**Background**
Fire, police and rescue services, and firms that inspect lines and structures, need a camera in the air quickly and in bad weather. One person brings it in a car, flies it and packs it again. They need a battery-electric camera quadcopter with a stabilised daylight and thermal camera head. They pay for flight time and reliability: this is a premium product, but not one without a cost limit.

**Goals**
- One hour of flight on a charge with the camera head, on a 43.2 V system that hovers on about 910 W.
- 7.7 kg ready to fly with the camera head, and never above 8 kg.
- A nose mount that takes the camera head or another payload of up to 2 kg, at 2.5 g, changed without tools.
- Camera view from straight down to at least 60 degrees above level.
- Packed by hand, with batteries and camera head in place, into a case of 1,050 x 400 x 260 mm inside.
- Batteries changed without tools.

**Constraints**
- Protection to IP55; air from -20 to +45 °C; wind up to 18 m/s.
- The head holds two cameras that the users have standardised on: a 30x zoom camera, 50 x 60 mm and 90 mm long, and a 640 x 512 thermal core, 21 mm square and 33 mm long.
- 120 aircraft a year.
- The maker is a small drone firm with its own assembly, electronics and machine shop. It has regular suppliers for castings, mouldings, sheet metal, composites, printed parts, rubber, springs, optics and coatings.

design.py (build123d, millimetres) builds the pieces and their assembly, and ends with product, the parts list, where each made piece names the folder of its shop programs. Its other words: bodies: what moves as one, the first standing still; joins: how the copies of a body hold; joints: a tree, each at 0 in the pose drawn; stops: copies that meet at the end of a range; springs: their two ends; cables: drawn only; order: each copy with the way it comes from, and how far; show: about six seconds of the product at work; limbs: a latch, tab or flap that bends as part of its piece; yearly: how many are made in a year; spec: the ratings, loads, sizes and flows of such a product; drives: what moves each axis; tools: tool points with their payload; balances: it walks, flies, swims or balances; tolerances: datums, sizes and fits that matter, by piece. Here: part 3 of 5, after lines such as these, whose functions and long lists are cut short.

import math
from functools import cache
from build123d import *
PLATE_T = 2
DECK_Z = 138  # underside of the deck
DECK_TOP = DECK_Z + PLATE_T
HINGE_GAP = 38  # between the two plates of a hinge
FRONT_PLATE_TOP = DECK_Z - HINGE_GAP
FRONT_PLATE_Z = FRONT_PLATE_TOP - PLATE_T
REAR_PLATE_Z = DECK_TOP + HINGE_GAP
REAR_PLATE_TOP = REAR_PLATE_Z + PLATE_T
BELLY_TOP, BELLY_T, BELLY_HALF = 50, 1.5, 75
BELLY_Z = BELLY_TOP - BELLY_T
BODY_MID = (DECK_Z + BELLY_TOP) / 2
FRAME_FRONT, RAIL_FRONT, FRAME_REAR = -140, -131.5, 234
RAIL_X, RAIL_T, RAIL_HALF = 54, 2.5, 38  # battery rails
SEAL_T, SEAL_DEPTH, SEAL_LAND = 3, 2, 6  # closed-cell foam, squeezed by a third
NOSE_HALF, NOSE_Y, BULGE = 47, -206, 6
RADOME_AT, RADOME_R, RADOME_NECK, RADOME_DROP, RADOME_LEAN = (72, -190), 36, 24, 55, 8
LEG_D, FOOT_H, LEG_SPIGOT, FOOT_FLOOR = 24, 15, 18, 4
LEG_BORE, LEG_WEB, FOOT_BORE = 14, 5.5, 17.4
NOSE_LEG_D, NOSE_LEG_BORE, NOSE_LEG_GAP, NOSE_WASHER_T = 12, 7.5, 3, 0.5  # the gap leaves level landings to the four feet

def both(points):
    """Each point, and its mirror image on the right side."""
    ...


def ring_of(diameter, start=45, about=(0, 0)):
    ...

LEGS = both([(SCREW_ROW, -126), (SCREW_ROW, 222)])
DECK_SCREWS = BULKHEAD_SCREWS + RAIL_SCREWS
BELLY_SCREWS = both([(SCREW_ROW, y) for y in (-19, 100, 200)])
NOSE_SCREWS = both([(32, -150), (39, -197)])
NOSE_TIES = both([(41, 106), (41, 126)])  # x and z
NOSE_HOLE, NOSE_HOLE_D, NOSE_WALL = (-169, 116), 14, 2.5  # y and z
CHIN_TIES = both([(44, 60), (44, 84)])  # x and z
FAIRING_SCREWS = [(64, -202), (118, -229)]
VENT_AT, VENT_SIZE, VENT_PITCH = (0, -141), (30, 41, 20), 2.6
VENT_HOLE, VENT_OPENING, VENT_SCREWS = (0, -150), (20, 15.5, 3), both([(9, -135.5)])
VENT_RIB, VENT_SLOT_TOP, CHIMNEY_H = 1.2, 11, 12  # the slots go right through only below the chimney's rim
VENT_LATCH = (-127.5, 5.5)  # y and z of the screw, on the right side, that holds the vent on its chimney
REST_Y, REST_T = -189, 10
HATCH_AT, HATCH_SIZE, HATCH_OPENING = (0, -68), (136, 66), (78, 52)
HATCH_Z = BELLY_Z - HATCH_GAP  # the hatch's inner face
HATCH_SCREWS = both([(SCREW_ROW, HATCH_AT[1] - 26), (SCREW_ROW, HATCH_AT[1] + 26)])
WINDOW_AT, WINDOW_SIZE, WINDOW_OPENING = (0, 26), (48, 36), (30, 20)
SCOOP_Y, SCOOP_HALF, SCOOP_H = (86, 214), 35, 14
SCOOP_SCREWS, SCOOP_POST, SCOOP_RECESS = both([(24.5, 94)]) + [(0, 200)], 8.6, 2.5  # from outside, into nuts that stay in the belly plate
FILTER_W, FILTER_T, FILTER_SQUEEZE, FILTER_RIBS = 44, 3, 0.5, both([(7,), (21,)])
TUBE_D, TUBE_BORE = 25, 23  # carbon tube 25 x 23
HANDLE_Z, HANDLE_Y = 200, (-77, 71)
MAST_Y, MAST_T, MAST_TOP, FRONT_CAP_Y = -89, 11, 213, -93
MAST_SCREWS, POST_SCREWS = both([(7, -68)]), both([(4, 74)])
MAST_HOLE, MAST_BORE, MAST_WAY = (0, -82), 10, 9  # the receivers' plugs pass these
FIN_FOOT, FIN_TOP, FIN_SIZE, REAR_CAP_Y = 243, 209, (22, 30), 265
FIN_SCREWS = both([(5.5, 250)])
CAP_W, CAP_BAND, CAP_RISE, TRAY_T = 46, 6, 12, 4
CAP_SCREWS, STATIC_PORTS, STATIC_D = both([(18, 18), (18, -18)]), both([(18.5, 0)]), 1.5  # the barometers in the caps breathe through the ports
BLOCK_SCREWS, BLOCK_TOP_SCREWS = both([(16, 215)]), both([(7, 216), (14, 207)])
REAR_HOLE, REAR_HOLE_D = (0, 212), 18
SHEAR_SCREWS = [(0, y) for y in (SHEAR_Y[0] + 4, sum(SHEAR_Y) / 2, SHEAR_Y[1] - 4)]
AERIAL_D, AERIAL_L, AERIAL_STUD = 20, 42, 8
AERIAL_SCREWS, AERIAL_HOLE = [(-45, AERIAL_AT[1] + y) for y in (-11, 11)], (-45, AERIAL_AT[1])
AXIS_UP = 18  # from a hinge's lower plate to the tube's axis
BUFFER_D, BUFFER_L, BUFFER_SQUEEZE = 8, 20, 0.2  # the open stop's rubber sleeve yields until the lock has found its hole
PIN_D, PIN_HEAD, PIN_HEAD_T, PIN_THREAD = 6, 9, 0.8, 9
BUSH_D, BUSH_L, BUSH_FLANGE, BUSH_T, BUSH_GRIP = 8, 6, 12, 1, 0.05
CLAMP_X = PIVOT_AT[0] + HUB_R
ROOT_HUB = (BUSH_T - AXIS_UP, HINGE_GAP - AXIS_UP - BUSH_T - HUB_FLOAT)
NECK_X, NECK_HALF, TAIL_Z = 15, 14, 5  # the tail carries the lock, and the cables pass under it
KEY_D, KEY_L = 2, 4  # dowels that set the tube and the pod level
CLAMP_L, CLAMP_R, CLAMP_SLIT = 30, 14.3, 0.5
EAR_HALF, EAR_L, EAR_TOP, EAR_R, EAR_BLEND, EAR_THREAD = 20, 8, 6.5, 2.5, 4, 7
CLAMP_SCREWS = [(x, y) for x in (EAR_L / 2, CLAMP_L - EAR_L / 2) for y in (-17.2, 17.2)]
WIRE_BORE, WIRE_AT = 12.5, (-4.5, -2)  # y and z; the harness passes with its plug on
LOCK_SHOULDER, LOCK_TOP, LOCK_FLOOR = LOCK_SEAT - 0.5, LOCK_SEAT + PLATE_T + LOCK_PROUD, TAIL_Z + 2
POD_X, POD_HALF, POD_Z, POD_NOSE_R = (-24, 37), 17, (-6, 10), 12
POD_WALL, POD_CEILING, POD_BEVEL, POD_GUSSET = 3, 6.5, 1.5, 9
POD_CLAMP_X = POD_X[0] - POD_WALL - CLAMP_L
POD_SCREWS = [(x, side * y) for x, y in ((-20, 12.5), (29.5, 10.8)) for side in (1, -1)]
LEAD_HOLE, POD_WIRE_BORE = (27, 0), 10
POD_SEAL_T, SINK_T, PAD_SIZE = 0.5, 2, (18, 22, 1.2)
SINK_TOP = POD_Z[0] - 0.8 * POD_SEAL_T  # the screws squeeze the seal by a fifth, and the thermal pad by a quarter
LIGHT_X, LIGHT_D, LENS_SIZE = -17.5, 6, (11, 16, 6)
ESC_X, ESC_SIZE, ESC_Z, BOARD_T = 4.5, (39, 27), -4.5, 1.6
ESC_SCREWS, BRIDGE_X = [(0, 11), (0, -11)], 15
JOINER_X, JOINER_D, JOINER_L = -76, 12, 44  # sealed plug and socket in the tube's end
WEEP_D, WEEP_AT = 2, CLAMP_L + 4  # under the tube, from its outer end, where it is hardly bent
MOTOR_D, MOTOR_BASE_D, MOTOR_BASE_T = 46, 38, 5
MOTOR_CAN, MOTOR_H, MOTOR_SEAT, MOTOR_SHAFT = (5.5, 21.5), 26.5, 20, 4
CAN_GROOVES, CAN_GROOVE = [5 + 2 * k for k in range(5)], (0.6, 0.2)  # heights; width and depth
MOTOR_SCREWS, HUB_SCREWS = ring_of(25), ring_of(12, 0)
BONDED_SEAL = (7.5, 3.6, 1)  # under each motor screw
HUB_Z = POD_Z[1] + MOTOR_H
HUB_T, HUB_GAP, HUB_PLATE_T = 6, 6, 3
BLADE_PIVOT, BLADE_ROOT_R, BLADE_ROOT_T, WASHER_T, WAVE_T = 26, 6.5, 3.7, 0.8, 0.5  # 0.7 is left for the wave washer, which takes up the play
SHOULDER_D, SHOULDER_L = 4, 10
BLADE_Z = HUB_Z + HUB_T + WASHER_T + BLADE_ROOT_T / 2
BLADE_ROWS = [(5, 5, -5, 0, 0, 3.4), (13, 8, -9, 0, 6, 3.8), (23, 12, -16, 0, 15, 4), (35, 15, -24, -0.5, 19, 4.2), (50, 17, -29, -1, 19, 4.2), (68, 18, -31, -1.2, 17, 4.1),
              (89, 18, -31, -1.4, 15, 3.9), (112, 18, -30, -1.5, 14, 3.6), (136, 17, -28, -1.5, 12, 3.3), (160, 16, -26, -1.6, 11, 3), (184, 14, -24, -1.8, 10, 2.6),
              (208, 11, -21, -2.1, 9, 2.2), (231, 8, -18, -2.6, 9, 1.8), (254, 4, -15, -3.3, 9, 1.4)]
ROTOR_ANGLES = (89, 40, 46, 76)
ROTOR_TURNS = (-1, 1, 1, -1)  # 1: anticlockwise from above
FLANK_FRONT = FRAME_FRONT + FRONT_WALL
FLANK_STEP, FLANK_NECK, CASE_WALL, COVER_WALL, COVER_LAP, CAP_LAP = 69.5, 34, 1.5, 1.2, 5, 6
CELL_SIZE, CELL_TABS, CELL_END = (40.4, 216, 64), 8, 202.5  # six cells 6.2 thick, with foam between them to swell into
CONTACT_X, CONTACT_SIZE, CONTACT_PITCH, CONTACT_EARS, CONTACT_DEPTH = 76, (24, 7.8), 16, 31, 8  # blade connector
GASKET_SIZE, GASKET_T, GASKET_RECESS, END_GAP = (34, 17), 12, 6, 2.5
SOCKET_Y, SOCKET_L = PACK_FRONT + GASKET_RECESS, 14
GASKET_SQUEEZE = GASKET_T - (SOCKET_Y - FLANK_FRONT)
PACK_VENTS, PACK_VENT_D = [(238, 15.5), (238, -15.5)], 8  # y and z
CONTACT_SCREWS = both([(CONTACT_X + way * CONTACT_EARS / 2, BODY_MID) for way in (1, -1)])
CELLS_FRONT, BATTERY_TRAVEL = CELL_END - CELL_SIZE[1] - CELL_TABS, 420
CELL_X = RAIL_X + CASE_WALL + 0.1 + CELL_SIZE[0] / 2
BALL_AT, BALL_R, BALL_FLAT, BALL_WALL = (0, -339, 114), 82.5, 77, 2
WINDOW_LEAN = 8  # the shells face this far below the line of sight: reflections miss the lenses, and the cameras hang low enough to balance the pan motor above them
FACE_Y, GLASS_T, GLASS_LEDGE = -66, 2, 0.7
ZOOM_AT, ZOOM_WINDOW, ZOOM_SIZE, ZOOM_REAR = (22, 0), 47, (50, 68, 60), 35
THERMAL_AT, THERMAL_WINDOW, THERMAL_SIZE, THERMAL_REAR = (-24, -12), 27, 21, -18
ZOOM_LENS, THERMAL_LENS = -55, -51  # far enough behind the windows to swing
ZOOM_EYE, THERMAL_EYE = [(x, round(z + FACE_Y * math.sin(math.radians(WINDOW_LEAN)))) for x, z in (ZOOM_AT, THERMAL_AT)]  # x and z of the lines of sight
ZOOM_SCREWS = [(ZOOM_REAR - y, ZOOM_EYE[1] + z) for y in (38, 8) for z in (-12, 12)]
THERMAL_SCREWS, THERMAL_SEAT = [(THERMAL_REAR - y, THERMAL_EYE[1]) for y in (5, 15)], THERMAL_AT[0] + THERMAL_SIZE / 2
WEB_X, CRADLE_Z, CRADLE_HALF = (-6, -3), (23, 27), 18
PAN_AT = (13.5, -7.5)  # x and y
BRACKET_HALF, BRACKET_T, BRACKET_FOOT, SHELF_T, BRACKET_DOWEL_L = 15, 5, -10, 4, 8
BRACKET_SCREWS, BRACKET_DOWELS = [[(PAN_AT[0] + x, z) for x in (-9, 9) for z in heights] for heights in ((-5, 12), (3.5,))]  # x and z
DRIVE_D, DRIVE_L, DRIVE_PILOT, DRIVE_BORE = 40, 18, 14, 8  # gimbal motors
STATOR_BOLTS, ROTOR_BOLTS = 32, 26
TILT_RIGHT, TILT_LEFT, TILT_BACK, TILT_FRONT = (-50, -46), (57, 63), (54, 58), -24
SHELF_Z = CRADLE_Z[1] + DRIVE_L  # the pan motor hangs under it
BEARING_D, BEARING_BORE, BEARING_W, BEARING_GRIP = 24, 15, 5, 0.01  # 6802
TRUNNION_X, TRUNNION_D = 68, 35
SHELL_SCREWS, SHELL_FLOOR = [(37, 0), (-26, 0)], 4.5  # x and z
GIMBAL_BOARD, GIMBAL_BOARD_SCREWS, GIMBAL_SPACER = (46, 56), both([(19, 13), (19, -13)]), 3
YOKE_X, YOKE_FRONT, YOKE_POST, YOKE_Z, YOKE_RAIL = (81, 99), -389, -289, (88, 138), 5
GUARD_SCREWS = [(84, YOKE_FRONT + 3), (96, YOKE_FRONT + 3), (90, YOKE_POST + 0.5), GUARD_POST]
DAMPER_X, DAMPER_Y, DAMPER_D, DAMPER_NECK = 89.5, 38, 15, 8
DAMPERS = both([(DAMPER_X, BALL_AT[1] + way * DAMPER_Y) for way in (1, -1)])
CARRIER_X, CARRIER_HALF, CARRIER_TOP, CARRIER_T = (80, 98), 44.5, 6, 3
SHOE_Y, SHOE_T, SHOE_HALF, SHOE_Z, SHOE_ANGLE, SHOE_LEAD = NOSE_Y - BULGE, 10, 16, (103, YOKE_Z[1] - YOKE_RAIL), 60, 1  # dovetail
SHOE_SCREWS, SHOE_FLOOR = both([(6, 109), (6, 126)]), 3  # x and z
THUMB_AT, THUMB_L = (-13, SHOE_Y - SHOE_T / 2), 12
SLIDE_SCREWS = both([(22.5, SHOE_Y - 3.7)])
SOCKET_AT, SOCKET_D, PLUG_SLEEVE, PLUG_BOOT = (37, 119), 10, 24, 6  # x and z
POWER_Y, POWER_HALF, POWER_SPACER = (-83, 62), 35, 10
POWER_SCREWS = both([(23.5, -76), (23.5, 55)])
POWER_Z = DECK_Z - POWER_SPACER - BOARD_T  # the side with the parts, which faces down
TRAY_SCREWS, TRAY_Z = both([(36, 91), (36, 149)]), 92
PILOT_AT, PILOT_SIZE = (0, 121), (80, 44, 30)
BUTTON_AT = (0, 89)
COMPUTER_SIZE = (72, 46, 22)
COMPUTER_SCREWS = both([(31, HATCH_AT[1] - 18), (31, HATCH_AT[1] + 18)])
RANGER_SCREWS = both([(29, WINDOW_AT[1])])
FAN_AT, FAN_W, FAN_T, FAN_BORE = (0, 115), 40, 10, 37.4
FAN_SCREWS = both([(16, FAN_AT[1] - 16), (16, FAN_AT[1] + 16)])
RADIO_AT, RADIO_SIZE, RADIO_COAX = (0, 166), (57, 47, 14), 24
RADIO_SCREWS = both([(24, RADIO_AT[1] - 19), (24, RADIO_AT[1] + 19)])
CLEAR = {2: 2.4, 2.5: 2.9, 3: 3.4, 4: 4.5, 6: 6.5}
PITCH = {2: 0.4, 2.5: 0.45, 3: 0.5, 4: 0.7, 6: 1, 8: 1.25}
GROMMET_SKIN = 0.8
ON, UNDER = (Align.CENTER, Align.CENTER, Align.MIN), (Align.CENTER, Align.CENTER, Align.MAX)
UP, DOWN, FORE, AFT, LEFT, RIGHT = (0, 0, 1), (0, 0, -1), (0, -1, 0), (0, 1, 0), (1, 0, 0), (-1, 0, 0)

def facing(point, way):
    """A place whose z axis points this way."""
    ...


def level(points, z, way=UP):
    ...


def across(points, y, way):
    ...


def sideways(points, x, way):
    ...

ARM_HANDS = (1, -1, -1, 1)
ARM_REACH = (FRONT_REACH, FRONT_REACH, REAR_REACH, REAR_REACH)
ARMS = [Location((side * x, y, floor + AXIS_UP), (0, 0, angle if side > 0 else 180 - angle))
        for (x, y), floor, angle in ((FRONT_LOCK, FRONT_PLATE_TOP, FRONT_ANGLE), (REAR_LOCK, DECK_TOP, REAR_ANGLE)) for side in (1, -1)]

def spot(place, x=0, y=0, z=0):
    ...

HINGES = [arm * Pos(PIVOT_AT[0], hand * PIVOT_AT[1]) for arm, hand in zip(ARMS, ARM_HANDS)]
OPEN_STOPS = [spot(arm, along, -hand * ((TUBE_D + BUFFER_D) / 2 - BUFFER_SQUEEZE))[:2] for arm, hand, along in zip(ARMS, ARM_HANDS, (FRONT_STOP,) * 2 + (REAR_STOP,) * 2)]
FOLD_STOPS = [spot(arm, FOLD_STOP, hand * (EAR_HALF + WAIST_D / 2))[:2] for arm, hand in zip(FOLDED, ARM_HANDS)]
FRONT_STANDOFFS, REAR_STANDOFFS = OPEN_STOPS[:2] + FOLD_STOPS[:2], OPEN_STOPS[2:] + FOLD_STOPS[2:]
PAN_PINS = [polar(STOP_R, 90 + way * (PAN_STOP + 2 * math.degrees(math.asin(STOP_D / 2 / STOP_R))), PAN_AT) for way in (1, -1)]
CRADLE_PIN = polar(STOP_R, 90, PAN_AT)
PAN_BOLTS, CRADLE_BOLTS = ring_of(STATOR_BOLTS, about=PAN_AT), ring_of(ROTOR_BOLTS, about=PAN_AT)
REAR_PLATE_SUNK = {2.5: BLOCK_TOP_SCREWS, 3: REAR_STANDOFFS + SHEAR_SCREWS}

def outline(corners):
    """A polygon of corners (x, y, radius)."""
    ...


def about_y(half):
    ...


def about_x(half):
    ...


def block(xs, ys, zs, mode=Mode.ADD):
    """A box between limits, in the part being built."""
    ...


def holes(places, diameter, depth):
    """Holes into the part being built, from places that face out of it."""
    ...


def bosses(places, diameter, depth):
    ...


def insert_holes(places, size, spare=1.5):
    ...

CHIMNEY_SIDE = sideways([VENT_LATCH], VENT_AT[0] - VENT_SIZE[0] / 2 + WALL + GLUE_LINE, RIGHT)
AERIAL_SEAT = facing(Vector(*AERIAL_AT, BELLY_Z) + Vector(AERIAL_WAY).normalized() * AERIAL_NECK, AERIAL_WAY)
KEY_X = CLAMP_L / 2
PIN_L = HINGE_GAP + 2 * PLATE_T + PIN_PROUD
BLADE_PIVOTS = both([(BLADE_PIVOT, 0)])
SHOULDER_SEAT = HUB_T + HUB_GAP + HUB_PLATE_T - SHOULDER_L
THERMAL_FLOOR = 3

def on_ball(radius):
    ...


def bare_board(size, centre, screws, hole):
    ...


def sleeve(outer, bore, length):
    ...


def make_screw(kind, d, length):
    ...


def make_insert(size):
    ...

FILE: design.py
@cache
def make_bush():
    with BuildPart() as bush:
        Cylinder((BUSH_D + BUSH_GRIP) / 2, BUSH_L - BUSH_T, align=UNDER)
        Cylinder(BUSH_FLANGE / 2, BUSH_T, align=ON)
        Cylinder(PIN_D / 2, 2 * BUSH_L, mode=Mode.SUBTRACT)
    return bush.part


@cache
def make_grommet(hole, length, wires):
    """Pressed into a hole of this diameter. It has a collar on z = 0, and a skin that grips each of the wires (x, y, diameter).
    It is slit, and goes round a finished lead whose plugs have passed the bare hole; the slit isn't drawn"""
    with BuildPart() as grommet:
        Cylinder((hole + 0.2) / 2, length, align=UNDER)
        Cylinder(hole / 2 - 0.7, length, align=UNDER, mode=Mode.SUBTRACT)
        Cylinder(hole / 2 + GROMMET_SKIN, GROMMET_SKIN, align=ON)
        for x, y, diameter in wires:
            holes(level([(x, y)], GROMMET_SKIN), 0.85 * diameter, GROMMET_SKIN)
    return grommet.part


@cache
def make_arm_tube(length):
    """Cut and drilled in one jig; x points down."""
    with BuildPart() as tube:
        add(sleeve(TUBE_D, TUBE_BORE, length))
        holes([facing((TUBE_D / 2, 0, KEY_X), LEFT), facing((-TUBE_D / 2, 0, length - KEY_X), RIGHT)], KEY_D + 0.1, 2)
        holes([facing((TUBE_D / 2, 0, length - WEEP_AT), LEFT)], WEEP_D, 2)
    return tube.part


@cache
def make_joiner():
    with BuildPart() as joiner:
        bosses([facing((JOINER_L / 2, 0, 0), LEFT)], JOINER_D, JOINER_L)
        chamfer(joiner.edges().filter_by(GeomType.CIRCLE), 1)
    return joiner.part


@cache
def make_blade_screw():
    with BuildPart() as screw:
        Cylinder(1.5, 7, align=UNDER)
        Cylinder((SHOULDER_D - 0.02) / 2, SHOULDER_L, align=ON)
        with Locations((0, 0, SHOULDER_L)):
            Cylinder(3.25, 5, align=ON)
        chamfer(screw.edges().sort_by(Axis.Z)[-1], 0.3)
        with BuildSketch(Plane.XY.offset(SHOULDER_L + 5)):
            RegularPolygon(1, 6, major_radius=False)
        extrude(amount=-1.5, mode=Mode.SUBTRACT)
    return screw.part


@cache
def make_thumb_screw():
    with BuildPart() as screw:
        Cylinder(2, THUMB_L, align=UNDER)
        Cylinder(4, 6, align=ON)
        with Locations((0, 0, 6)):
            Cylinder(8, 3.5, align=ON)
            with PolarLocations(8, 24):
                Box(0.7, 0.7, 3.5, rotation=(0, 0, 45), align=ON, mode=Mode.SUBTRACT)
    return screw.part


@cache
def make_foot():
    with BuildPart() as foot:
        Cylinder(LEG_D / 2, FOOT_H, align=ON)
        fillet(foot.edges().sort_by(Axis.Z)[0], 1.5)
        holes([facing((0, 0, FOOT_H), UP)], FOOT_BORE, FOOT_H - FOOT_FLOOR)
        with Locations((0, 0, FOOT_FLOOR)), PolarLocations(LEG_D / 2, 4):
            Box(1.2, 1, FOOT_H, align=ON, mode=Mode.SUBTRACT)
    return foot.part


@cache
def make_aerial():
    with BuildPart() as aerial:
        Cone(AERIAL_D / 2, AERIAL_D / 2 - 1.5, AERIAL_L, align=ON)
        fillet(aerial.edges().sort_by(Axis.Z)[-1], 1.5)
        Cylinder(3, AERIAL_STUD, align=UNDER)
    return aerial.part


@cache
def make_motor_base():
    with BuildPart() as base:
        Cylinder(MOTOR_BASE_D / 2, MOTOR_BASE_T, align=ON)
        chamfer(base.edges().sort_by(Axis.Z)[0], 1.5)
        Cylinder(8.5, MOTOR_CAN[1] - 1, align=ON)  # the tube with the two bearings
        holes(level(MOTOR_SCREWS, 0, DOWN), 3, MOTOR_BASE_T)
        holes(level([(0, 0)], 0, DOWN), 6.1, MOTOR_H)
    return base.part


@cache
def make_motor_windings():
    with BuildPart() as windings:
        with BuildSketch(Plane.XY.offset(MOTOR_CAN[0] + 0.5)):
            Circle(MOTOR_D / 2 - 3.3)
            Circle(8.5, mode=Mode.SUBTRACT)
            with PolarLocations(16, 24):
                Rectangle(9, 0.8, mode=Mode.SUBTRACT)
        extrude(amount=MOTOR_CAN[1] - MOTOR_CAN[0] - 1)
    return windings.part


@cache
def make_motor_can():
    """A steel ring with the magnets, grooved outside."""
    with BuildPart() as can:
        add(sleeve(MOTOR_D, MOTOR_D - 6, MOTOR_CAN[1] - MOTOR_CAN[0]))
        with BuildSketch(Plane.XZ):
            with Locations(*[(MOTOR_D / 2, z) for z in CAN_GROOVES]):
                Rectangle(2 * CAN_GROOVE[1], CAN_GROOVE[0])
        revolve(axis=Axis.Z, mode=Mode.SUBTRACT)
    return can.part


@cache
def make_motor_bell():
    low = MOTOR_CAN[1]
    with BuildPart() as bell:
        with BuildSketch(Plane.XZ):
            Polygon((0, 1), (3, 1), (3, low), (MOTOR_SEAT / 2, low), (MOTOR_SEAT / 2 + 2, low + 2), (MOTOR_D / 2 - 3, low), (MOTOR_D / 2, low), (MOTOR_D / 2, low + 1),
                    (MOTOR_D / 2 - 4, low + 3.4), (MOTOR_SEAT / 2, MOTOR_H), (MOTOR_SHAFT / 2 - 0.01, MOTOR_H), (MOTOR_SHAFT / 2 - 0.01, MOTOR_H + 6), (0, MOTOR_H + 6), align=None)
        revolve(axis=Axis.Z)
        with BuildSketch(Plane.XY.offset(low)):
            with PolarLocations(0, 8):
                add(outline(about_x([(12, 3, 1), (MOTOR_D / 2 - 2.2, 6.6, 1.5)])))
        extrude(amount=6, mode=Mode.SUBTRACT)
        holes(level(HUB_SCREWS, MOTOR_H), 2.5, MOTOR_H - low)
    return bell.part


@cache
def make_blade():
    """For a rotor that turns anticlockwise: the pivot is the z axis, and the leading edge is toward +y."""
    with BuildPart() as blade:
        for x, lead, trail, height, pitch, thickness in BLADE_ROWS:
            half, camber = (lead - trail) / 2 / math.cos(math.radians(pitch)), min(pitch, 10) / 300 * (lead - trail)
            with BuildSketch(Plane.YZ.offset(x)):
                with BuildLine(mode=Mode.PRIVATE) as foil:
                    for way in (1, -1):
                        Spline((half, 0), (0.8 * half, 0.4 * camber + way * 0.36 * thickness), (0.3 * half, camber + way * 0.5 * thickness), (-0.5 * half, 0.75 * camber + way * 0.32 * thickness), (-half, 0))
                with Locations(Location(((lead + trail) / 2, height), pitch)):
                    add(Face(foil.wire()))
        loft()
        with BuildSketch():
            Circle(BLADE_ROOT_R)
            add(outline(about_x([(0, BLADE_ROOT_R, 0), (6, 7.1, 0), (12, 5, 2)])))
        extrude(amount=BLADE_ROOT_T / 2, both=True)
        Cylinder((SHOULDER_D + 0.02) / 2, 10, mode=Mode.SUBTRACT)
    return blade.part


@cache
def make_mirrored_blade():
    with BuildPart() as blade:
        add(mirror(make_blade(), Plane.XZ, mode=Mode.PRIVATE))
    return blade.part


@cache
def make_light():
    with BuildPart() as light:
        Cylinder(LIGHT_D / 2 - 0.05, SINK_T + 2, align=UNDER)
        fillet(light.edges().sort_by(Axis.Z)[0], 1.8)
        Cylinder(LIGHT_D / 2 + 1, 1, align=ON)
    return light.part


@cache
def make_pad(length, width, thickness):
    with BuildPart() as pad:
        with BuildSketch():
            RectangleRounded(length, width, 2)
        extrude(amount=thickness)
    return pad.part


@cache
def make_cell_block():
    """Six pouch cells face to face in a shrunk sleeve; their tabs are welded to a strip across the front."""
    thickness, length, width = CELL_SIZE
    with BuildPart() as cells:
        with BuildSketch(Plane.XZ.offset(-CELL_END)):
            with Locations((CELL_X, 0)):
                RectangleRounded(thickness, width, 2)
        extrude(amount=length)
        block((CELL_X - thickness / 2 + 2, CELL_X + thickness / 2 - 2), (CELLS_FRONT, CELLS_FRONT + CELL_TABS), (6 - width / 2, width / 2 - 6))
    return cells.part


@cache
def make_speed_controller():
    with BuildPart() as controller:
        add(bare_board(ESC_SIZE, (ESC_X, 0), ESC_SCREWS, 2.2))
        with Locations((BRIDGE_X, 0)), GridLocations(5.6, 15, 3, 2):  # the bridge's six transistors face down, and press into the thermal pad
            Box(5, 6, 1, align=UNDER)
        with Locations((0, 0, BOARD_T)):
            Box(7, 7, 0.9, align=ON)
        with Locations((-9, 0, BOARD_T)), GridLocations(0, 19, 1, 2):
            Cylinder(3.15, 5.8, align=ON)
    return controller.part


@cache
def make_protection_board():
    with BuildPart() as board:
        block((0, 1.6), (-35, 35), (-26, 26))
        block((1.6, 7), (-28, 10), (-20, 20))
        block((1.6, 6), (27, 34), (-12, 12))
    return board.part


@cache
def make_battery_plug():
    """z = 0 is the flange's seat, and the contacts point to -z."""
    with BuildPart() as plug:
        with BuildSketch():
            RectangleRounded(CONTACT_EARS + 6, CONTACT_SIZE[1], 3)
        extrude(amount=3)
        with BuildSketch():
            RectangleRounded(*CONTACT_SIZE, 2)
        extrude(amount=FRAME_FRONT - SOCKET_Y - CONTACT_DEPTH)
        chamfer(plug.edges().group_by(Axis.Z)[0], 0.8)
        holes(level(both([(CONTACT_EARS / 2, 0)]), 3), CLEAR[2], 3)
        bosses(level(both([(CONTACT_PITCH / 2, 0)]), 6), 5.5, 3)
    return plug.part


@cache
def make_battery_socket():
    with BuildPart() as socket:
        with BuildSketch():
            RectangleRounded(CONTACT_SIZE[0] + 3, CONTACT_SIZE[1] + 3, 3)
        extrude(amount=-SOCKET_L)
        with BuildSketch():  # wider than the pack's play in its rail, so the contacts carry none of its weight
            RectangleRounded(CONTACT_SIZE[0] + 1, CONTACT_SIZE[1] + 1, 2)
        extrude(amount=-CONTACT_DEPTH - END_GAP - 0.5, mode=Mode.SUBTRACT)
        bosses(level(both([(CONTACT_PITCH / 2, 0)]), -SOCKET_L), 5.5, 3)
    return socket.part


@cache
def make_autopilot():
    length, width, height = PILOT_SIZE
    with BuildPart() as pilot:
        add(make_pad(length, width, 14))
        with Locations((0, 0, 14)):
            Box(38, 38, height - 14, align=ON)
        chamfer(pilot.edges().group_by(Axis.Z)[-1], 2)
        with Locations((0, 0, 14)), GridLocations(62, 13, 2, 3):
            Box(6, 10, 4, align=ON)
    return pilot.part


@cache
def make_autopilot_tray():
    front, rear = TRAY_SCREWS[0][1] - 5, TRAY_SCREWS[-1][1] + 5
    with BuildPart() as tray:
        extrude(outline(about_y([(41, front, 4), (41, rear, 4), (26, rear, 3), (26, PILOT_AT[1] + PILOT_SIZE[1] / 2, 3)])), 2.5)
        bosses(level(TRAY_SCREWS, 0, DOWN), 8, DECK_Z - TRAY_Z)
        insert_holes(level(TRAY_SCREWS, DECK_Z - TRAY_Z), 2.5)
    return tray.part


@cache
def make_computer():
    length, width, height = COMPUTER_SIZE
    with BuildPart() as computer:
        add(make_pad(length, width, 9))  # heat spreader and module
        block((-length / 2, length / 2), (-width / 2, width / 2), (12, 13.6))  # carrier board
        block((-30, 30), (-18, -10), (9, 12))
        with Locations((0, width / 2 - 6, 13.6)), GridLocations(20, 0, 3, 1):
            Box(14, 10, height - 13.6, align=ON)
        holes(level([(x, y - HATCH_AT[1]) for x, y in COMPUTER_SCREWS], 0, DOWN), 2.5, 6)
    return computer.part


@cache
def make_radio():
    length, width, height = RADIO_SIZE
    with BuildPart() as radio:
        add(make_pad(length, width, 8))
        block((-length / 2, 6), (-width / 2, width / 2), (8, 9.6))  # interface board
        with Locations((-length / 2 + 4, 0, 9.6)), GridLocations(0, 11, 1, 4):
            Box(5, 9, height - 9.6, align=ON)
        with Locations((17, 0, 8)), GridLocations(5, 6, 4, 7):
            Cylinder(1.5, 1, align=UNDER, mode=Mode.SUBTRACT)
        bosses(across(both([(RADIO_COAX, 4)]), -width / 2 - 2, FORE), 4, 2)  # coaxial sockets
        holes(level([(x, y - RADIO_AT[1]) for x, y in RADIO_SCREWS], 0, DOWN), 2.5, 6)
    return radio.part


@cache
def make_ranger():
    with BuildPart() as ranger:
        add(make_pad(38, 24, 14))
        add(make_pad(66, 9, 6))
        holes(level([(x, 0) for x, _ in RANGER_SCREWS], 0, DOWN), 2.5, 6)
        holes(level(both([(7, 0)]), 0, DOWN), 10, 1.5)
    return ranger.part


@cache
def make_fan():
    with BuildPart() as fan:
        add(make_pad(FAN_W, FAN_W, FAN_T))
        holes(level([(0, 0)], FAN_T), FAN_BORE, FAN_T)
        Cylinder(10.5, FAN_T - 0.5, align=ON)
        with PolarLocations(14.5, 3):
            Box(10, 3, 2, align=ON)
        with Locations((0, 0, 6)), PolarLocations(13.5, 7):
            Box(8, 8, 0.9, rotation=(35, 0, 0))
        holes(level([(x, y - FAN_AT[1]) for x, y in FAN_SCREWS], FAN_T), 3.5, FAN_T)
    return fan.part


@cache
def make_gnss():
    with BuildPart() as gnss:
        with BuildSketch():
            RectangleRounded(30, 30, 4)
        extrude(amount=4)
        Box(25, 25, 8, align=ON)  # the ceramic patch
    return gnss.part


@cache
def make_switch():
    with BuildPart() as switch:
        Cylinder(7, 1.5, align=ON)
        Cylinder(4.5, 4, align=ON)
        Cylinder(6, 12, align=UNDER)
        Cylinder(5, 23, align=UNDER)  # its tags are potted, with the leads on
    return switch.part


@cache
def make_payload_socket():
    with BuildPart() as socket:
        Cylinder(SOCKET_D / 2, 12, align=UNDER)
        Cylinder(SOCKET_D / 2 + 2, 3, align=ON)
        holes([facing((0, 0, 3), UP)], 7, 8)
    return socket.part


@cache
def make_payload_plug():
    with BuildPart() as plug:
        Cylinder(3.5, 7.5, align=UNDER)
        Cylinder(5.5, PLUG_SLEEVE, align=ON)  # the release sleeve reaches out past the slide, where finger and thumb come at it from below
        with Locations((0, 0, PLUG_SLEEVE)):
            Cone(4.5, 3, PLUG_BOOT, align=ON)
    return plug.part


@cache
def make_damper():
    """z = 0 is the carrier's top."""
    gap = YOKE_Z[1] - YOKE_RAIL - BALL_AT[2] - CARRIER_TOP
    top, neck = gap + YOKE_RAIL, DAMPER_NECK / 2
    with BuildPart() as damper:
        with BuildSketch(Plane.XZ):
            with BuildLine():
                Polyline((5.5, gap), (neck, gap), (neck, top), (7, top), (7, top + 1), (2.5, top + 1), (2.5, -CARRIER_T - 1.5), (5.5, -CARRIER_T - 1.5), (5.5, -CARRIER_T), (neck, -CARRIER_T), (neck, 0), (5.5, 0))
                ThreePointArc((5.5, 0), (DAMPER_D / 2 + 0.5, gap / 2), (5.5, gap))
            make_face()
        revolve(axis=Axis.Z)
    return damper.part


@cache
def make_drive_stator():
    """A gimbal motor's base with its windings and encoder; z = 0 is its mounting face."""
    with BuildPart() as stator:
        Cylinder(DRIVE_D / 2, 5, align=ON)
        Cylinder(DRIVE_D / 2 - 3.3, DRIVE_L - 5, align=ON)
        Cylinder((DRIVE_PILOT - 0.02) / 2, 1.5, align=UNDER)
        holes(level([(0, 0)], DRIVE_L), DRIVE_BORE + 3.1, 2 * DRIVE_L)
        holes(level(ring_of(STATOR_BOLTS), 0, DOWN), 2.5, 4.8)
    return stator.part


@cache
def make_drive_rotor():
    with BuildPart() as rotor:
        bosses(level([(0, 0)], DRIVE_L), DRIVE_D, DRIVE_L - 5.4)
        holes(level([(0, 0)], DRIVE_L - 4.6), DRIVE_D - 6, DRIVE_L)
        bosses(level([(0, 0)], DRIVE_L + 1.5), DRIVE_PILOT - 0.02, 1.5)
        bosses(level([(0, 0)], DRIVE_L), DRIVE_BORE + 3, DRIVE_L)
        holes(level([(0, 0)], DRIVE_L + 1.5), DRIVE_BORE, 2 * DRIVE_L)
        holes(level(ring_of(ROTOR_BOLTS), DRIVE_L), 2.5, 4.6)
    return rotor.part


@cache
def make_zoom_camera():
    width, length, height = ZOOM_SIZE
    with BuildPart() as camera:
        with BuildSketch(Plane.XZ.offset(-ZOOM_REAR)):
            with Locations(ZOOM_EYE):
                RectangleRounded(width, height, 7)
        extrude(amount=length)
        front = across([ZOOM_EYE], ZOOM_LENS, FORE)
        bosses(front, 38, ZOOM_REAR - length - ZOOM_LENS)
        for diameter, depth in ((34, 1.5), (28, 3), (20, 4.5)):
            holes(front, diameter, depth)
        holes(sideways(ZOOM_SCREWS, WEB_X[1], RIGHT), 2, 5)
    return camera.part


@cache
def make_thermal_camera():
    with BuildPart() as camera:
        with BuildSketch(Plane.XZ.offset(-THERMAL_REAR)):
            with Locations(THERMAL_EYE):
                RectangleRounded(THERMAL_SIZE, THERMAL_SIZE, 3)
        extrude(amount=THERMAL_SIZE)
        front = across([THERMAL_EYE], THERMAL_LENS, FORE)
        bosses(front, 18, THERMAL_REAR - THERMAL_SIZE - THERMAL_LENS)
        holes(front, 7, 1)
        holes(sideways(THERMAL_SCREWS, THERMAL_SEAT, LEFT), 2, 4)
    return camera.part


# ================================================================ where each copy stands
HERE = Location()
FLIP = Rot(180, 0, 0)
PODS = [arm * Pos(reach, 0, 0) for arm, reach in zip(ARMS, ARM_REACH)]
MOTORS = [pod * Pos(0, 0, POD_Z[1]) for pod in PODS]
ROTORS = [Location(spot(pod, z=HUB_Z), (0, 0, angle)) for pod, angle in zip(PODS, ROTOR_ANGLES)]
BELLS = [rotor * Pos(0, 0, -MOTOR_H) for rotor in ROTORS]
BLADES = [[rotor * Rot(0, 0, turn) * Pos(BLADE_PIVOT, 0, BLADE_Z - HUB_Z) for turn in (0, 180)] for rotor in ROTORS]
CLAMP_CAPS = [[arm * Pos(CLAMP_X, 0, 0), pod * Pos(POD_CLAMP_X, 0, 0) * FLIP] for arm, pod in zip(ARMS, PODS)]
TUBES = [arm * Pos(CLAMP_X, 0, 0) * Rot(0, 90, 0) for arm in ARMS]
TUBE_L = [reach - CLAMP_X + POD_X[0] - POD_WALL for reach in ARM_REACH]
HINGE_TOP = HINGE_GAP - AXIS_UP + PLATE_T
HINGE_FOOT = HINGE_TOP - PIN_L
BATTERIES = [Pos(0, 0, BODY_MID), Pos(0, 0, BODY_MID) * Rot(0, 180, 0)]
CAPS = [Pos(0, FRONT_CAP_Y, MAST_TOP + TRAY_T), Pos(0, REAR_CAP_Y, FIN_TOP + TRAY_T)]
POWER = Pos(0, 0, POWER_Z + BOARD_T) * Rot(0, 180, 0)
BALL = Pos(BALL_AT)
SHELL = BALL * Rot(WINDOW_LEAN, 0, 0)
CARRIERS = [BALL, BALL * Rot(0, 0, 180)]
TILT_DRIVE = facing((TILT_RIGHT[0], 0, 0), RIGHT)
PAN_DRIVE = facing((*PAN_AT, SHELF_Z), DOWN)
TILT_BEARING = facing((TILT_LEFT[1] - BEARING_W, 0, 0), LEFT)
GIMBAL_BOARD_X = TILT_RIGHT[1] + GIMBAL_SPACER
YOKE_FOOT = YOKE_Z[1] - YOKE_RAIL


def on(places, spots):
    return [place * each for place in places for each in spots]


def flat(lists):
    return [item for items in lists for item in items]


def those(places, values, wanted):
    return [place for place, value in zip(places, values) if value == wanted]


PLACES = {
    "Deck": [Pos(0, 0, DECK_Z)],
    "Front plate": [Pos(0, 0, FRONT_PLATE_Z)],
    "Rear plate": [Pos(0, 0, REAR_PLATE_Z)],
    "Belly plate": [Pos(0, 0, BELLY_Z)],
    "Belly hatch": [Pos(0, 0, HATCH_Z - BELLY_T)],
    "Hatch seal": [Pos(*HATCH_AT, HATCH_Z)],
    "Hatch shim": level(HATCH_SCREWS, HATCH_Z),

    "Belly window": [Pos(*WINDOW_AT, BELLY_Z - BELLY_T)],
    "Body seal": [Pos(0, 0, DECK_Z - SEAL_T), Pos(0, 0, BELLY_TOP)],
    "Left rail": [HERE],
    "Right rail": [HERE],
    "Front bulkhead": [HERE],
    "Rear bulkhead": [HERE],
    "Nose": [HERE],
    "Chin": [HERE],
    "Left shoulder": [Pos(0, 0, FRONT_PLATE_TOP)],
    "Right shoulder": [Pos(0, 0, FRONT_PLATE_TOP)],
    "Scoop": [Pos(0, 0, BELLY_Z)],
    "Intake filter": [Pos(0, 0, BELLY_Z - FILTER_T)],
    "Vent": [Pos(0, 0, DECK_TOP)],
    "Chimney": [Pos(0, 0, DECK_TOP)],
    "Vent filter": [Pos(0, 0, DECK_TOP + CHIMNEY_H - FILTER_T)],
    "Arm rest": [Pos(0, REST_Y, DECK_TOP) * Rot(90, 0, 0)],
    "Front mast": [Pos(0, 0, DECK_TOP)],
    "Handle post": [Pos(0, 0, DECK_TOP)],
    "Handle": [facing((0, HANDLE_Y[0], HANDLE_Z), AFT)],
    "Hinge block": [Pos(0, 0, DECK_TOP)],
    "Rear mast": [Pos(0, 0, REAR_PLATE_TOP)],
    "Antenna cap": CAPS,
    "Satellite receiver": CAPS,
    "Aerial mount": [HERE],
    "Link aerial": [facing((*RADOME_AT, FRONT_PLATE_Z), DOWN), AERIAL_SEAT],
    "Leg": level(LEGS, 0),
    "Nose leg": level(OPEN_STOPS[:2], FRONT_PLATE_Z),
    "Foot": level(LEGS, 0),
    "Standoff": level(FOLD_STOPS[:2], FRONT_PLATE_TOP) + level(FOLD_STOPS[2:], DECK_TOP),
    "Stop post": level(OPEN_STOPS[:2], FRONT_PLATE_TOP) + level(OPEN_STOPS[2:], DECK_TOP),
    "Stop buffer": [Pos(*point, arm.position.Z - BUFFER_L / 2) for point, arm in zip(OPEN_STOPS, ARMS)],
    "Shear web": [Pos(0, 0, DECK_TOP)],
    "Pivot pin": on(HINGES, [Pos(0, 0, HINGE_TOP)]),
    # arms
    "Arm root": those(ARMS, ARM_HANDS, 1),
    "Mirrored arm root": those(ARMS, ARM_HANDS, -1),
    "Pivot bush": on(HINGES, [Pos(0, 0, ROOT_HUB[1]), Pos(0, 0, ROOT_HUB[0]) * FLIP]),
    "Lock pin": ARMS,
    "Lock spring": on(ARMS, [Pos(0, 0, LOCK_FLOOR)]),
    "Tube dowel": on(flat(CLAMP_CAPS), [Pos(KEY_X, 0, -CLAMP_R)]),
    "Front tube": TUBES[:2],
    "Rear tube": TUBES[2:],
    "Root cap": [caps[0] for caps in CLAMP_CAPS],
    "Pod cap": [caps[1] for caps in CLAMP_CAPS],
    "Pod": PODS,
    "Pod connector": on(PODS, [Pos(JOINER_X, 0, 0)]),
    "Pod hood": MOTORS,
    "Pod seal": on(PODS, [Pos(0, 0, SINK_TOP)]),
    "Heat sink": on(PODS, [Pos(0, 0, SINK_TOP)]),
    "Speed controller": on(PODS, [Pos(0, 0, ESC_Z)]),
    "Thermal pad": on(PODS, [Pos(BRIDGE_X, 0, SINK_TOP)]),
    "Light": on(PODS, [Pos(LIGHT_X, 0, SINK_TOP)]),
    "Red lens": on(PODS[1:2], [Pos(LIGHT_X, 0, SINK_TOP - SINK_T)]),
    "Green lens": on(PODS[:1], [Pos(LIGHT_X, 0, SINK_TOP - SINK_T)]),
    "Clear lens": on(PODS[2:], [Pos(LIGHT_X, 0, SINK_TOP - SINK_T)]),
    "Motor base": MOTORS,
    "Motor windings": MOTORS,
    "Motor can": on(BELLS, [Pos(0, 0, MOTOR_CAN[0])]),
    "Motor bell": BELLS,
    "Hub": ROTORS,
    "Hub plate": on(ROTORS, [Pos(0, 0, HUB_T + HUB_GAP)]),
    "Blade": flat(those(BLADES, ROTOR_TURNS, 1)),
    "Mirrored blade": flat(those(BLADES, ROTOR_TURNS, -1)),
    "Blade washer": on(ROTORS, level(BLADE_PIVOTS, HUB_T) + level(BLADE_PIVOTS, HUB_T + WASHER_T + BLADE_ROOT_T)),
    "Wave washer": on(ROTORS, level(BLADE_PIVOTS, HUB_T + 2 * WASHER_T + BLADE_ROOT_T)),
    "Blade nut": on(ROTORS, level(BLADE_PIVOTS, 0, DOWN)),
    "Blade screw": on(ROTORS, level(BLADE_PIVOTS, SHOULDER_SEAT)),
    # batteries
    "Battery tray": BATTERIES,
    "Battery cover": BATTERIES,
    "Battery cap": BATTERIES,
    "Cell block": BATTERIES,
    "Protection board": on(BATTERIES, [Pos(RAIL_X + CASE_WALL, CELLS_FRONT - 45, 0)]),
    "Battery socket": on(BATTERIES, [Pos(CONTACT_X, SOCKET_Y, 0) * Rot(90, 0, 0)]),
    "Battery gasket": on(BATTERIES, [Pos(CONTACT_X, SOCKET_Y + GASKET_SQUEEZE / 2, 0) * Rot(90, 0, 0)]),  # at its free thickness, pressed from both ends
    "Battery plug": on(BATTERIES, [Pos(CONTACT_X, FRAME_FRONT, 0) * Rot(90, 0, 0)]),
    # avionics
    "Power board": [POWER],
    "Board spacer": level(POWER_SCREWS, DECK_Z - POWER_SPACER),
    "Power switch": [Pos(*BUTTON_AT, DECK_TOP)],
    "Autopilot tray": [Pos(0, 0, TRAY_Z)],
    "Damping pad": [Pos(*PILOT_AT, TRAY_Z + 2.5)],
    "Autopilot": [Pos(*PILOT_AT, TRAY_Z + 4.5)],
    "Video computer": [Pos(*HATCH_AT, HATCH_Z)],
    "Radio": [Pos(*RADIO_AT, BELLY_TOP)],
    "Height sensor": [Pos(*WINDOW_AT, BELLY_TOP)],
    "Fan": [Pos(*FAN_AT, BELLY_TOP)],
    # gimbal
    "Payload shoe": [Pos(0, SHOE_Y, SHOE_Z[0])],
    "Payload socket": across([SOCKET_AT], SHOE_Y - 1, FORE),
    "Payload plug": across([SOCKET_AT], SHOE_Y - 4, FORE),
    "Yoke": [Pos(0, 0, YOKE_FOOT)],
    "Payload slide": [Pos(0, SHOE_Y, YOKE_FOOT)],
    "Left guard": [HERE],
    "Right guard": [HERE],
    "Thumb screw": level([THUMB_AT], YOKE_Z[1]),
    "Damper": level(DAMPERS, BALL_AT[2] + CARRIER_TOP),
    "Carrier": CARRIERS,
    "Idler shaft": [BALL * facing((TRUNNION_X, 0, 0), LEFT)],
    "Idler inner ring": [BALL * TILT_BEARING],
    "Idler outer ring": [BALL * TILT_BEARING],
    "Tilt rotor": [BALL * TILT_DRIVE],
    "Tilt stator": [BALL * TILT_DRIVE],
    "Tilt frame": [BALL],
    "Pan bracket": [BALL],
    "Bracket dowel": on([BALL], across(BRACKET_DOWELS, TILT_BACK[0] - BRACKET_T + 0.5, AFT)),
    "Pan stator": [BALL * PAN_DRIVE],
    "Pan rotor": [BALL * PAN_DRIVE],
    "Cradle": [BALL],
    "Stop dowel": on([BALL], level([CRADLE_PIN], CRADLE_Z[0]) + level(PAN_PINS, SHELF_Z + SHELF_T, DOWN)),
    "Zoom camera": [BALL],
    "Thermal camera": [BALL],
    "Gimbal board": [BALL * Plane.YZ.offset(GIMBAL_BOARD_X).location],
    "Gimbal spacer": on([BALL], sideways(GIMBAL_BOARD_SCREWS, TILT_RIGHT[1], LEFT)),
    "Rear shell": [SHELL],
    "Front shell": [SHELL],
    "Zoom window": on([SHELL], across([ZOOM_AT], FACE_Y + GLASS_T, FORE)),
    "Thermal window": on([SHELL], across([THERMAL_AT], FACE_Y + GLASS_T, FORE)),
    # nuts and washers
    "Pivot washer": on(HINGES, [Pos(0, 0, HINGE_FOOT) * FLIP]),
    "Nose leg washer": level(OPEN_STOPS[:2], FRONT_PLATE_Z - LEG_WEB, DOWN),
    "Motor screw seal": on(PODS, level(MOTOR_SCREWS, POD_CEILING, DOWN)),
    "Fan nut": level(FAN_SCREWS, BELLY_Z, DOWN),
    "Scoop nut": level(SCOOP_SCREWS, BELLY_TOP),
    "Aerial nut": [Pos(*RADOME_AT, FRONT_PLATE_TOP)],
    "Switch nut": [facing((*BUTTON_AT, DECK_Z), DOWN)],
}

# Screws: standard, diameter, length and places
SCREWS = {
    "Deck screw": ("ISO10642", 2.5, 6, level(DECK_SCREWS + NOSE_SCREWS, DECK_TOP)),
    "Spacer screw": ("ISO10642", 2.5, 6, level(POWER_SCREWS + TRAY_SCREWS, DECK_TOP)),
    "Front standoff screw": ("ISO10642", 3, 10, level(FRONT_STANDOFFS, DECK_TOP)),
    "Rear plate screw": ("ISO10642", 3, 10, level(REAR_PLATE_SUNK[3], REAR_PLATE_TOP)),
    "Block screw": ("ISO10642", 2.5, 6, level(BLOCK_TOP_SCREWS, REAR_PLATE_TOP)),
    "Standoff screw": ("ISO7380", 3, 10, level(REAR_STANDOFFS + SHEAR_SCREWS, DECK_Z, DOWN)),
    "Lower standoff screw": ("ISO7380", 3, 10, level(FOLD_STOPS[:2], FRONT_PLATE_Z, DOWN)),
    "Front plate screw": ("ISO7380", 2.5, 6, level(NOSE_SCREWS, FRONT_PLATE_Z, DOWN)),
    "Shoulder screw": ("ISO7380", 2.5, 6, level(both(FAIRING_SCREWS), FRONT_PLATE_Z, DOWN)),
    "Mast screw": ("ISO7380", 3, 8, level(MAST_SCREWS + POST_SCREWS + BLOCK_SCREWS, DECK_Z, DOWN)),
    "Rear mast screw": ("ISO4762", 3, 8, level(FIN_SCREWS, REAR_PLATE_TOP - 4, DOWN)),
    "Cap screw": ("TAPPING", 2.2, 9.5, on(CAPS, level(CAP_SCREWS, -TRAY_T, DOWN))),
    "Vent screw": ("TAPPING", 2.9, 9.5, level(VENT_SCREWS, DECK_Z, DOWN)),
    "Hood screw": ("ISO7380", 3, 8, on([Pos(0, 0, DECK_TOP)], sideways([VENT_LATCH], VENT_AT[0] - VENT_SIZE[0] / 2, RIGHT))),
    "Nose screw": ("ISO4762", 3, 8, across(NOSE_TIES, FLANK_FRONT, AFT)),
    "Chin screw": ("ISO4762", 3, 8, across(CHIN_TIES, FLANK_FRONT, AFT)),
    "Shoe screw": ("ISO4762", 3, 8, across(SHOE_SCREWS, SHOE_Y - SHOE_FLOOR, FORE)),
    "Plug screw": ("ISO4762", 2, 6, across(CONTACT_SCREWS, FRAME_FRONT - 3, FORE)),
    "Power board screw": ("ISO7380", 2.5, 6, level(POWER_SCREWS, POWER_Z, DOWN)),
    "Pivot screw": ("ISO7380", 4, 8, on(HINGES, [Pos(0, 0, HINGE_FOOT - WASHER_T) * FLIP])),
    "Belly screw": ("ISO7380", 3, 8, level(BELLY_SCREWS, BELLY_Z, DOWN)),
    "Hatch screw": ("ISO7380", 3, 8, level(HATCH_SCREWS, HATCH_Z - BELLY_T, DOWN)),
    "Computer screw": ("ISO7380", 2.5, 6, level(COMPUTER_SCREWS, HATCH_Z - BELLY_T, DOWN)),
    "Module screw": ("ISO7380", 2.5, 6, level(RADIO_SCREWS + RANGER_SCREWS, BELLY_Z, DOWN)),
    "Fan screw": ("ISO7380", 3, 16, level(FAN_SCREWS, BELLY_TOP + FAN_T)),
    "Scoop screw": ("ISO7380", 3, 16, level(SCOOP_SCREWS, BELLY_Z - SCOOP_H + SCOOP_RECESS, DOWN)),
    "Aerial screw": ("TAPPING", 2.9, 9.5, level(AERIAL_SCREWS, BELLY_TOP)),
    "Leg screw": ("ISO4762", 4, 12, level(LEGS, BELLY_Z - LEG_WEB, DOWN)),
    "Nose leg screw": ("ISO4762", 3, 16, level(OPEN_STOPS[:2], FRONT_PLATE_Z - LEG_WEB - NOSE_WASHER_T, DOWN)),
    "Clamp screw": ("ISO4762", 2.5, 12, on(flat(CLAMP_CAPS), level(CLAMP_SCREWS, EAR_TOP))),
    "Motor screw": ("ISO7380", 3, 8, on(PODS, level(MOTOR_SCREWS, POD_CEILING - BONDED_SEAL[2], DOWN))),
    "Controller screw": ("ISO7045", 2, 6, on(PODS, level(ESC_SCREWS, ESC_Z, DOWN))),
    "Sink screw": ("ISO7380", 2.5, 8, on(PODS, level(POD_SCREWS, SINK_TOP - SINK_T, DOWN))),
    "Hub screw": ("ISO7380", 2.5, 20, on(ROTORS, level(HUB_SCREWS, HUB_T + HUB_GAP + HUB_PLATE_T))),
    "Slide screw": ("ISO7380", 3, 12, level(SLIDE_SCREWS, YOKE_Z[1])),
    "Guard screw": ("TAPPING", 2.2, 9.5, level(both(GUARD_SCREWS), YOKE_Z[1])),
    "Carrier screw": ("ISO7380", 2.5, 8, on(CARRIERS, sideways(ring_of(ROTOR_BOLTS), TRUNNION_X + 4, LEFT))),
    "Tilt stator screw": ("ISO7380", 2.5, 8, on([BALL], sideways(ring_of(STATOR_BOLTS), TILT_RIGHT[1], LEFT))),
    "Pan stator screw": ("ISO7380", 2.5, 8, on([BALL], level(PAN_BOLTS, SHELF_Z + SHELF_T))),
    "Bracket screw": ("ISO7380", 2.5, 8, on([BALL], across(BRACKET_SCREWS, TILT_BACK[1], AFT))),
    "Cradle screw": ("ISO7380", 2.5, 8, on([BALL], level(CRADLE_BOLTS, CRADLE_Z[0], DOWN))),
    "Zoom screw": ("ISO4762", 2, 6, on([BALL], sideways(ZOOM_SCREWS, WEB_X[0], RIGHT))),
    "Thermal screw": ("ISO4762", 2, 6, on([BALL], sideways(THERMAL_SCREWS, THERMAL_SEAT + THERMAL_FLOOR, LEFT))),
    "Gimbal board screw": ("ISO7380", 2.5, 8, on([BALL], sideways(GIMBAL_BOARD_SCREWS, GIMBAL_BOARD_X + BOARD_T, LEFT))),
    "Rear shell screw": ("ISO4762", 3, 8, on([BALL], across(SHELL_SCREWS, TILT_BACK[1] + SHELL_FLOOR, AFT))),
    "Ball screw": ("ISO10642", 2, 6, on([SHELL], on_ball(BALL_R - 0.1))),
}

# Heat-set inserts: the piece that they sit in (the frame is bonded from rails and bulkheads), the thread, and the places
INSERTS = {
    "Deck insert": ("Frame", 2.5, level(DECK_SCREWS, DECK_Z)),
    "Belly insert": ("Frame", 3, level(BELLY_SCREWS + HATCH_SCREWS, BELLY_TOP, DOWN)),
    "Leg insert": ("Frame", 4, level(LEGS, BELLY_TOP, DOWN)),
    "Plug insert": ("Frame", 2, across(CONTACT_SCREWS, FRAME_FRONT, FORE)),
    "Nose plate insert": ("Nose", 2.5, level(NOSE_SCREWS, DECK_Z) + level(NOSE_SCREWS, FRONT_PLATE_TOP, DOWN)),
    "Nose wall insert": ("Nose", 3, across(NOSE_TIES, FRAME_FRONT, AFT) + across(SHOE_SCREWS, SHOE_Y, FORE)),
    "Chin insert": ("Chin", 3, across(CHIN_TIES, FRAME_FRONT, AFT)),
    "Left shoulder insert": ("Left shoulder", 2.5, level(both(FAIRING_SCREWS)[0::2], FRONT_PLATE_TOP, DOWN)),
    "Right shoulder insert": ("Right shoulder", 2.5, level(both(FAIRING_SCREWS)[1::2], FRONT_PLATE_TOP, DOWN)),
    "Chimney insert": ("Chimney", 3, on([Pos(0, 0, DECK_TOP)], CHIMNEY_SIDE)),
    "Front mast insert": ("Front mast", 3, level(MAST_SCREWS, DECK_TOP, DOWN)),
    "Post insert": ("Handle post", 3, level(POST_SCREWS, DECK_TOP, DOWN)),
    "Block foot insert": ("Hinge block", 3, level(BLOCK_SCREWS, DECK_TOP, DOWN)),
    "Block top insert": ("Hinge block", 2.5, level(BLOCK_TOP_SCREWS, REAR_PLATE_Z)),
    "Rear mast insert": ("Rear mast", 3, level(FIN_SCREWS, REAR_PLATE_TOP, DOWN)),
    "Tray insert": ("Autopilot tray", 2.5, level(TRAY_SCREWS, DECK_Z)),
    "Aerial insert": ("Aerial mount", 6, [AERIAL_SEAT]),
    "Shell insert": ("Rear shell", 2, on([SHELL], on_ball(BALL_R - BALL_WALL - 0.4))),
}

# Grommets: hole, length, the wires that they seal, and places
GROMMETS = {
    "Root grommet": (WIRE_BORE, CLAMP_X - NECK_X - 1, ((-2.6, 0, 2.4), (0, 0, 1.6), (2.6, 0, 2.4)), [arm * facing((NECK_X, hand * WIRE_AT[0], WIRE_AT[1]), RIGHT) for arm, hand in zip(ARMS, ARM_HANDS)]),
    "Pod grommet": (POD_WIRE_BORE, POD_WALL, ((0, -2.6, 2.4), (0, 0, 1.6), (0, 2.6, 2.4)), on(PODS, [facing((POD_X[0] - POD_WALL, 0, 0), RIGHT)])),
    "Lead grommet": (POD_WIRE_BORE, POD_WALL, tuple((0.8, 2.6 * n, 2.4) for n in (-1, 0, 1)), on(PODS, [Pos(*LEAD_HOLE, POD_CEILING) * FLIP])),
    "Left nose grommet": (NOSE_HOLE_D, NOSE_WALL, ((-0.6, 0, 2.4), (2, 0, 1.6), (4.6, 0, 2.4), (-4, 0, 1.2)), sideways([NOSE_HOLE], NOSE_HALF, LEFT)),
    "Right nose grommet": (NOSE_HOLE_D, NOSE_WALL, ((0.6, 0, 2.4), (-2, 0, 1.6), (-4.6, 0, 2.4)), sideways([NOSE_HOLE], -NOSE_HALF, RIGHT)),
    "Mast grommet": (MAST_BORE, PLATE_T, ((0, 0, 2),), level([MAST_HOLE], DECK_Z, DOWN)),
    "Deck grommet": (REAR_HOLE_D, PLATE_T, (*both([(3.5, -3.2, 2.4), (3.5, 0, 1.6), (3.5, 3.2, 2.4)]), (0, -5, 2)), [Pos(*REAR_HOLE, DECK_Z) * FLIP]),
    "Belly grommet": (CLEAR[6], BELLY_T, ((0, 0, 1.2),), level([AERIAL_HOLE], BELLY_TOP)),
    "Idler grommet": (DRIVE_BORE, 12, ((-1.1, 0, 2), (1.1, 0, 2)), [BALL * facing((TRUNNION_X + 1.5, 0, 0), LEFT)]),
    "Breather": (DRIVE_BORE, 6, (), [BALL * facing((-TRUNNION_X - 1.5, 0, 0), RIGHT)]),
    "Pack vent": (PACK_VENT_D, CASE_WALL, (), on(BATTERIES, sideways(PACK_VENTS, RAIL_X + CASE_WALL, LEFT))),
}
PLACES |= {name: row[-1] for name, row in (SCREWS | INSERTS | GROMMETS).items()}


def screws(name):
    return [place * make_screw(*SCREWS[name][:3]) for place in PLACES[name]]


def inserts(name):
    return [place * make_insert(INSERTS[name][1]) for place in PLACES[name]]


def grommets(name):
    return [place * make_grommet(*GROMMETS[name][:3]) for place in PLACES[name]]


def copies(*names):
    return [f"{name}-{k + 1}" for name in names for k in range(len(PLACES[name]))]


def share(index, *names, parts=4):
    """The copies that belong to one arm, or to one battery."""
    return flat(copies(name)[index * len(PLACES[name]) // parts:(index + 1) * len(PLACES[name]) // parts] for name in names)


ROOT_NAMES = ("Arm root-1", "Mirrored arm root-1", "Mirrored arm root-2", "Arm root-2")
TUBE_NAMES = copies("Front tube", "Rear tube")
LENS_NAMES = copies("Green lens", "Red lens", "Clear lens")
BLADE_NAMES = (copies("Mirrored blade")[:2], copies("Blade")[:2], copies("Blade")[2:], copies("Mirrored blade")[2:])
SIDES = ("left", "right")


# ================================================================ the product
WHITE, SILVER, BLACK, ALLOY, ANODISED = "white paint", "#cfd1d5 paint", "black plastic", "aluminium", "black anodised"
SHEET, BILLET, LAMINATE = "aluminium 6061-T6", "aluminium 6061-T6", "carbon fibre"
MOTOR = "brushless outrunner motor 46 x 26.5, 120 KV, 12S, 16 A, 700 W, two ball bearings"
TILT_MOTOR = "gimbal tilt motor 40 x 18, 12 V 0.75 A, hollow shaft 8, with bearings and 14-bit magnetic encoder"
PAN_MOTOR = "gimbal pan motor 40 x 18, 12 V 0.75 A, hollow shaft 8, with bearings and 14-bit magnetic encoder"


def made(name, material, finish, folder=None):
    return {name: {"folder": folder or name.lower().replace(" ", "_"), "material": material, "finish": finish}}


def bought(name, what, material, finish, grams, threads=None):
    return {name: {"bought": what, "material": material, "finish": finish, "grams": grams, **({"threads": threads} if threads else {})}}


def thread(places, d, depth, start=0, male=False, pitch=None):
    return [{"male": male, "d": d, "pitch": pitch or PITCH[d], "from": spot(place, z=-start), "to": spot(place, z=-depth)} for place in places]


def about(centre, points):
    return [(x - centre[0], y - centre[1]) for x, y in points]


PIECES = {
    **made("Deck", LAMINATE, WHITE), **made("Front plate", LAMINATE, WHITE), **made("Rear plate", LAMINATE, WHITE), **made("Belly plate", SHEET, WHITE),
    **made("Belly hatch", SHEET, "black paint"), **made("Body seal", "foam", "black foam"),
    **made("Belly window", "acrylic", "#2a2a2c plastic"),  # the black grade that passes the height sensor's infrared
    **made("Hatch seal", "foam", "black foam"), **made("Intake filter", "foam", "dark grey foam"), **made("Vent filter", "foam", "dark grey foam"), **made("Battery gasket", "foam", "black foam"),
    **made("Arm rest", "foam", "dark grey foam"), **made("Pod seal", "rubber EPDM", "black rubber"), **made("Hub plate", SHEET, ALLOY),
    **{key: value for name in ("Left rail", "Right rail", "Front bulkhead", "Rear bulkhead", "Nose", "Chin", "Left shoulder", "Right shoulder", "Scoop", "Vent", "Chimney", "Front mast",
                               "Handle post", "Rear mast", "Antenna cap", "Aerial mount", "Battery tray", "Battery cap", "Pod hood", "Front shell", "Rear shell") for key, value in made(name, "PA12", WHITE).items()},
    **made("Battery cover", "PC-ABS V0", WHITE),
    **made("Hinge block", "PA12", "black paint"), **made("Carrier", "PA12", "black paint"), **made("Autopilot tray", "PA12", "white plastic"),
    **made("Yoke", SHEET, "black paint"), **made("Left guard", "PA12", "black paint"), **made("Right guard", "PA12", "black paint"),
    **made("Payload slide", BILLET, ANODISED), **made("Shear web", BILLET, WHITE),
    **made("Red lens", "PETG", "red plastic", "light_lens"), **made("Green lens", "PETG", "green plastic", "light_lens"), **made("Clear lens", "PETG", "clear", "light_lens"),
    **made("Arm root", BILLET, WHITE), **made("Mirrored arm root", BILLET, WHITE), **made("Pod", BILLET, SILVER),
    **made("Root cap", "aluminium 6063-T6", WHITE, "clamp_cap"), **made("Pod cap", "aluminium 6063-T6", SILVER, "clamp_cap"),
    **made("Heat sink", "aluminium 6063-T6", ALLOY), **made("Hub", BILLET, ANODISED), **made("Payload shoe", BILLET, ANODISED),
    **made("Tilt frame", BILLET, ANODISED), **made("Pan bracket", BILLET, ANODISED), **made("Cradle", BILLET, ANODISED), **made("Idler shaft", BILLET, ALLOY),
    **made("Leg", "acetal (POM)", "white plastic"), **made("Nose leg", "acetal (POM)", "white plastic"), **made("Standoff", BILLET, ANODISED), **made("Stop post", BILLET, ANODISED), **made("Pivot pin", "stainless steel 303", "stainless steel"),
    **made("Lock pin", "stainless steel 303", "blackened steel"), **made("Lock spring", "stainless steel 304", "stainless steel"),
    **made("Power board", "FR4", "green"), **made("Gimbal board", "FR4", "green"),
    **bought("Handle", "carbon tube 25 x 23 x 148", "carbon fibre", "black plastic", 17),
    **bought("Front tube", f"carbon tube 25 x 23 x {TUBE_L[0]}, painted, with two key holes and a weep hole", "carbon fibre", WHITE, 35),
    **bought("Rear tube", f"carbon tube 25 x 23 x {TUBE_L[2]}, painted, with two key holes and a weep hole", "carbon fibre", WHITE, 43),
    **bought("Blade", "folding carbon propeller blade 22 x 7.2 inch, anticlockwise", "carbon fibre", "#14161c plastic", 21),

    **bought("Mirrored blade", "folding carbon propeller blade 22 x 7.2 inch, clockwise", "carbon fibre", "#14161c plastic", 21),
    **bought("Motor base", MOTOR, "aluminium", ALLOY, 28, thread(level(MOTOR_SCREWS, 0, DOWN), 3, MOTOR_BASE_T)),
    **bought("Motor windings", MOTOR, "copper", "#5c1c18 paint", 82),
    **bought("Motor can", MOTOR, "steel", "blackened steel", 45),
    **bought("Motor bell", MOTOR, "aluminium", ALLOY, 20, thread(level(HUB_SCREWS, MOTOR_H), 2.5, MOTOR_H - MOTOR_CAN[1])),
    **bought("Speed controller", "sensorless brushless speed controller 12S 25 A, current limit set to 15.5 A, with 5 V output, coated", "FR4", "green plastic", 11),
    **bought("Tilt stator", TILT_MOTOR, "aluminium", ANODISED, 42, thread(level(ring_of(STATOR_BOLTS), 0, DOWN), 2.5, 4.8)),
    **bought("Tilt rotor", TILT_MOTOR, "aluminium", ANODISED, 28, thread(level(ring_of(ROTOR_BOLTS), DRIVE_L), 2.5, 4.6)),
    **bought("Pan stator", PAN_MOTOR, "aluminium", ANODISED, 42, thread(level(ring_of(STATOR_BOLTS), 0, DOWN), 2.5, 4.8)),
    **bought("Pan rotor", PAN_MOTOR, "aluminium", ANODISED, 28, thread(level(ring_of(ROTOR_BOLTS), DRIVE_L), 2.5, 4.6)),
    **bought("Zoom camera", "30x zoom block camera 1920 x 1080, 12 V 4 W", "aluminium", "black plastic", 255, thread(sideways(ZOOM_SCREWS, WEB_X[1], RIGHT), 2, 5)),
    **bought("Thermal camera", "thermal camera core 640 x 512 with lens, 5 V 1 W", "aluminium", "black plastic", 45, thread(sideways(THERMAL_SCREWS, THERMAL_SEAT, LEFT), 2, 4)),
    **bought("Zoom window", "coated optical glass window 47 x 2", "glass", "clear", 8.7),
    **bought("Thermal window", "coated germanium window 27 x 2", "germanium", "#4a2a36 plastic", 6.1),
    **bought("Damper", "silicone gimbal damper ball 16 x 12, necks 8", "silicone", "#1545d8 rubber", 2),
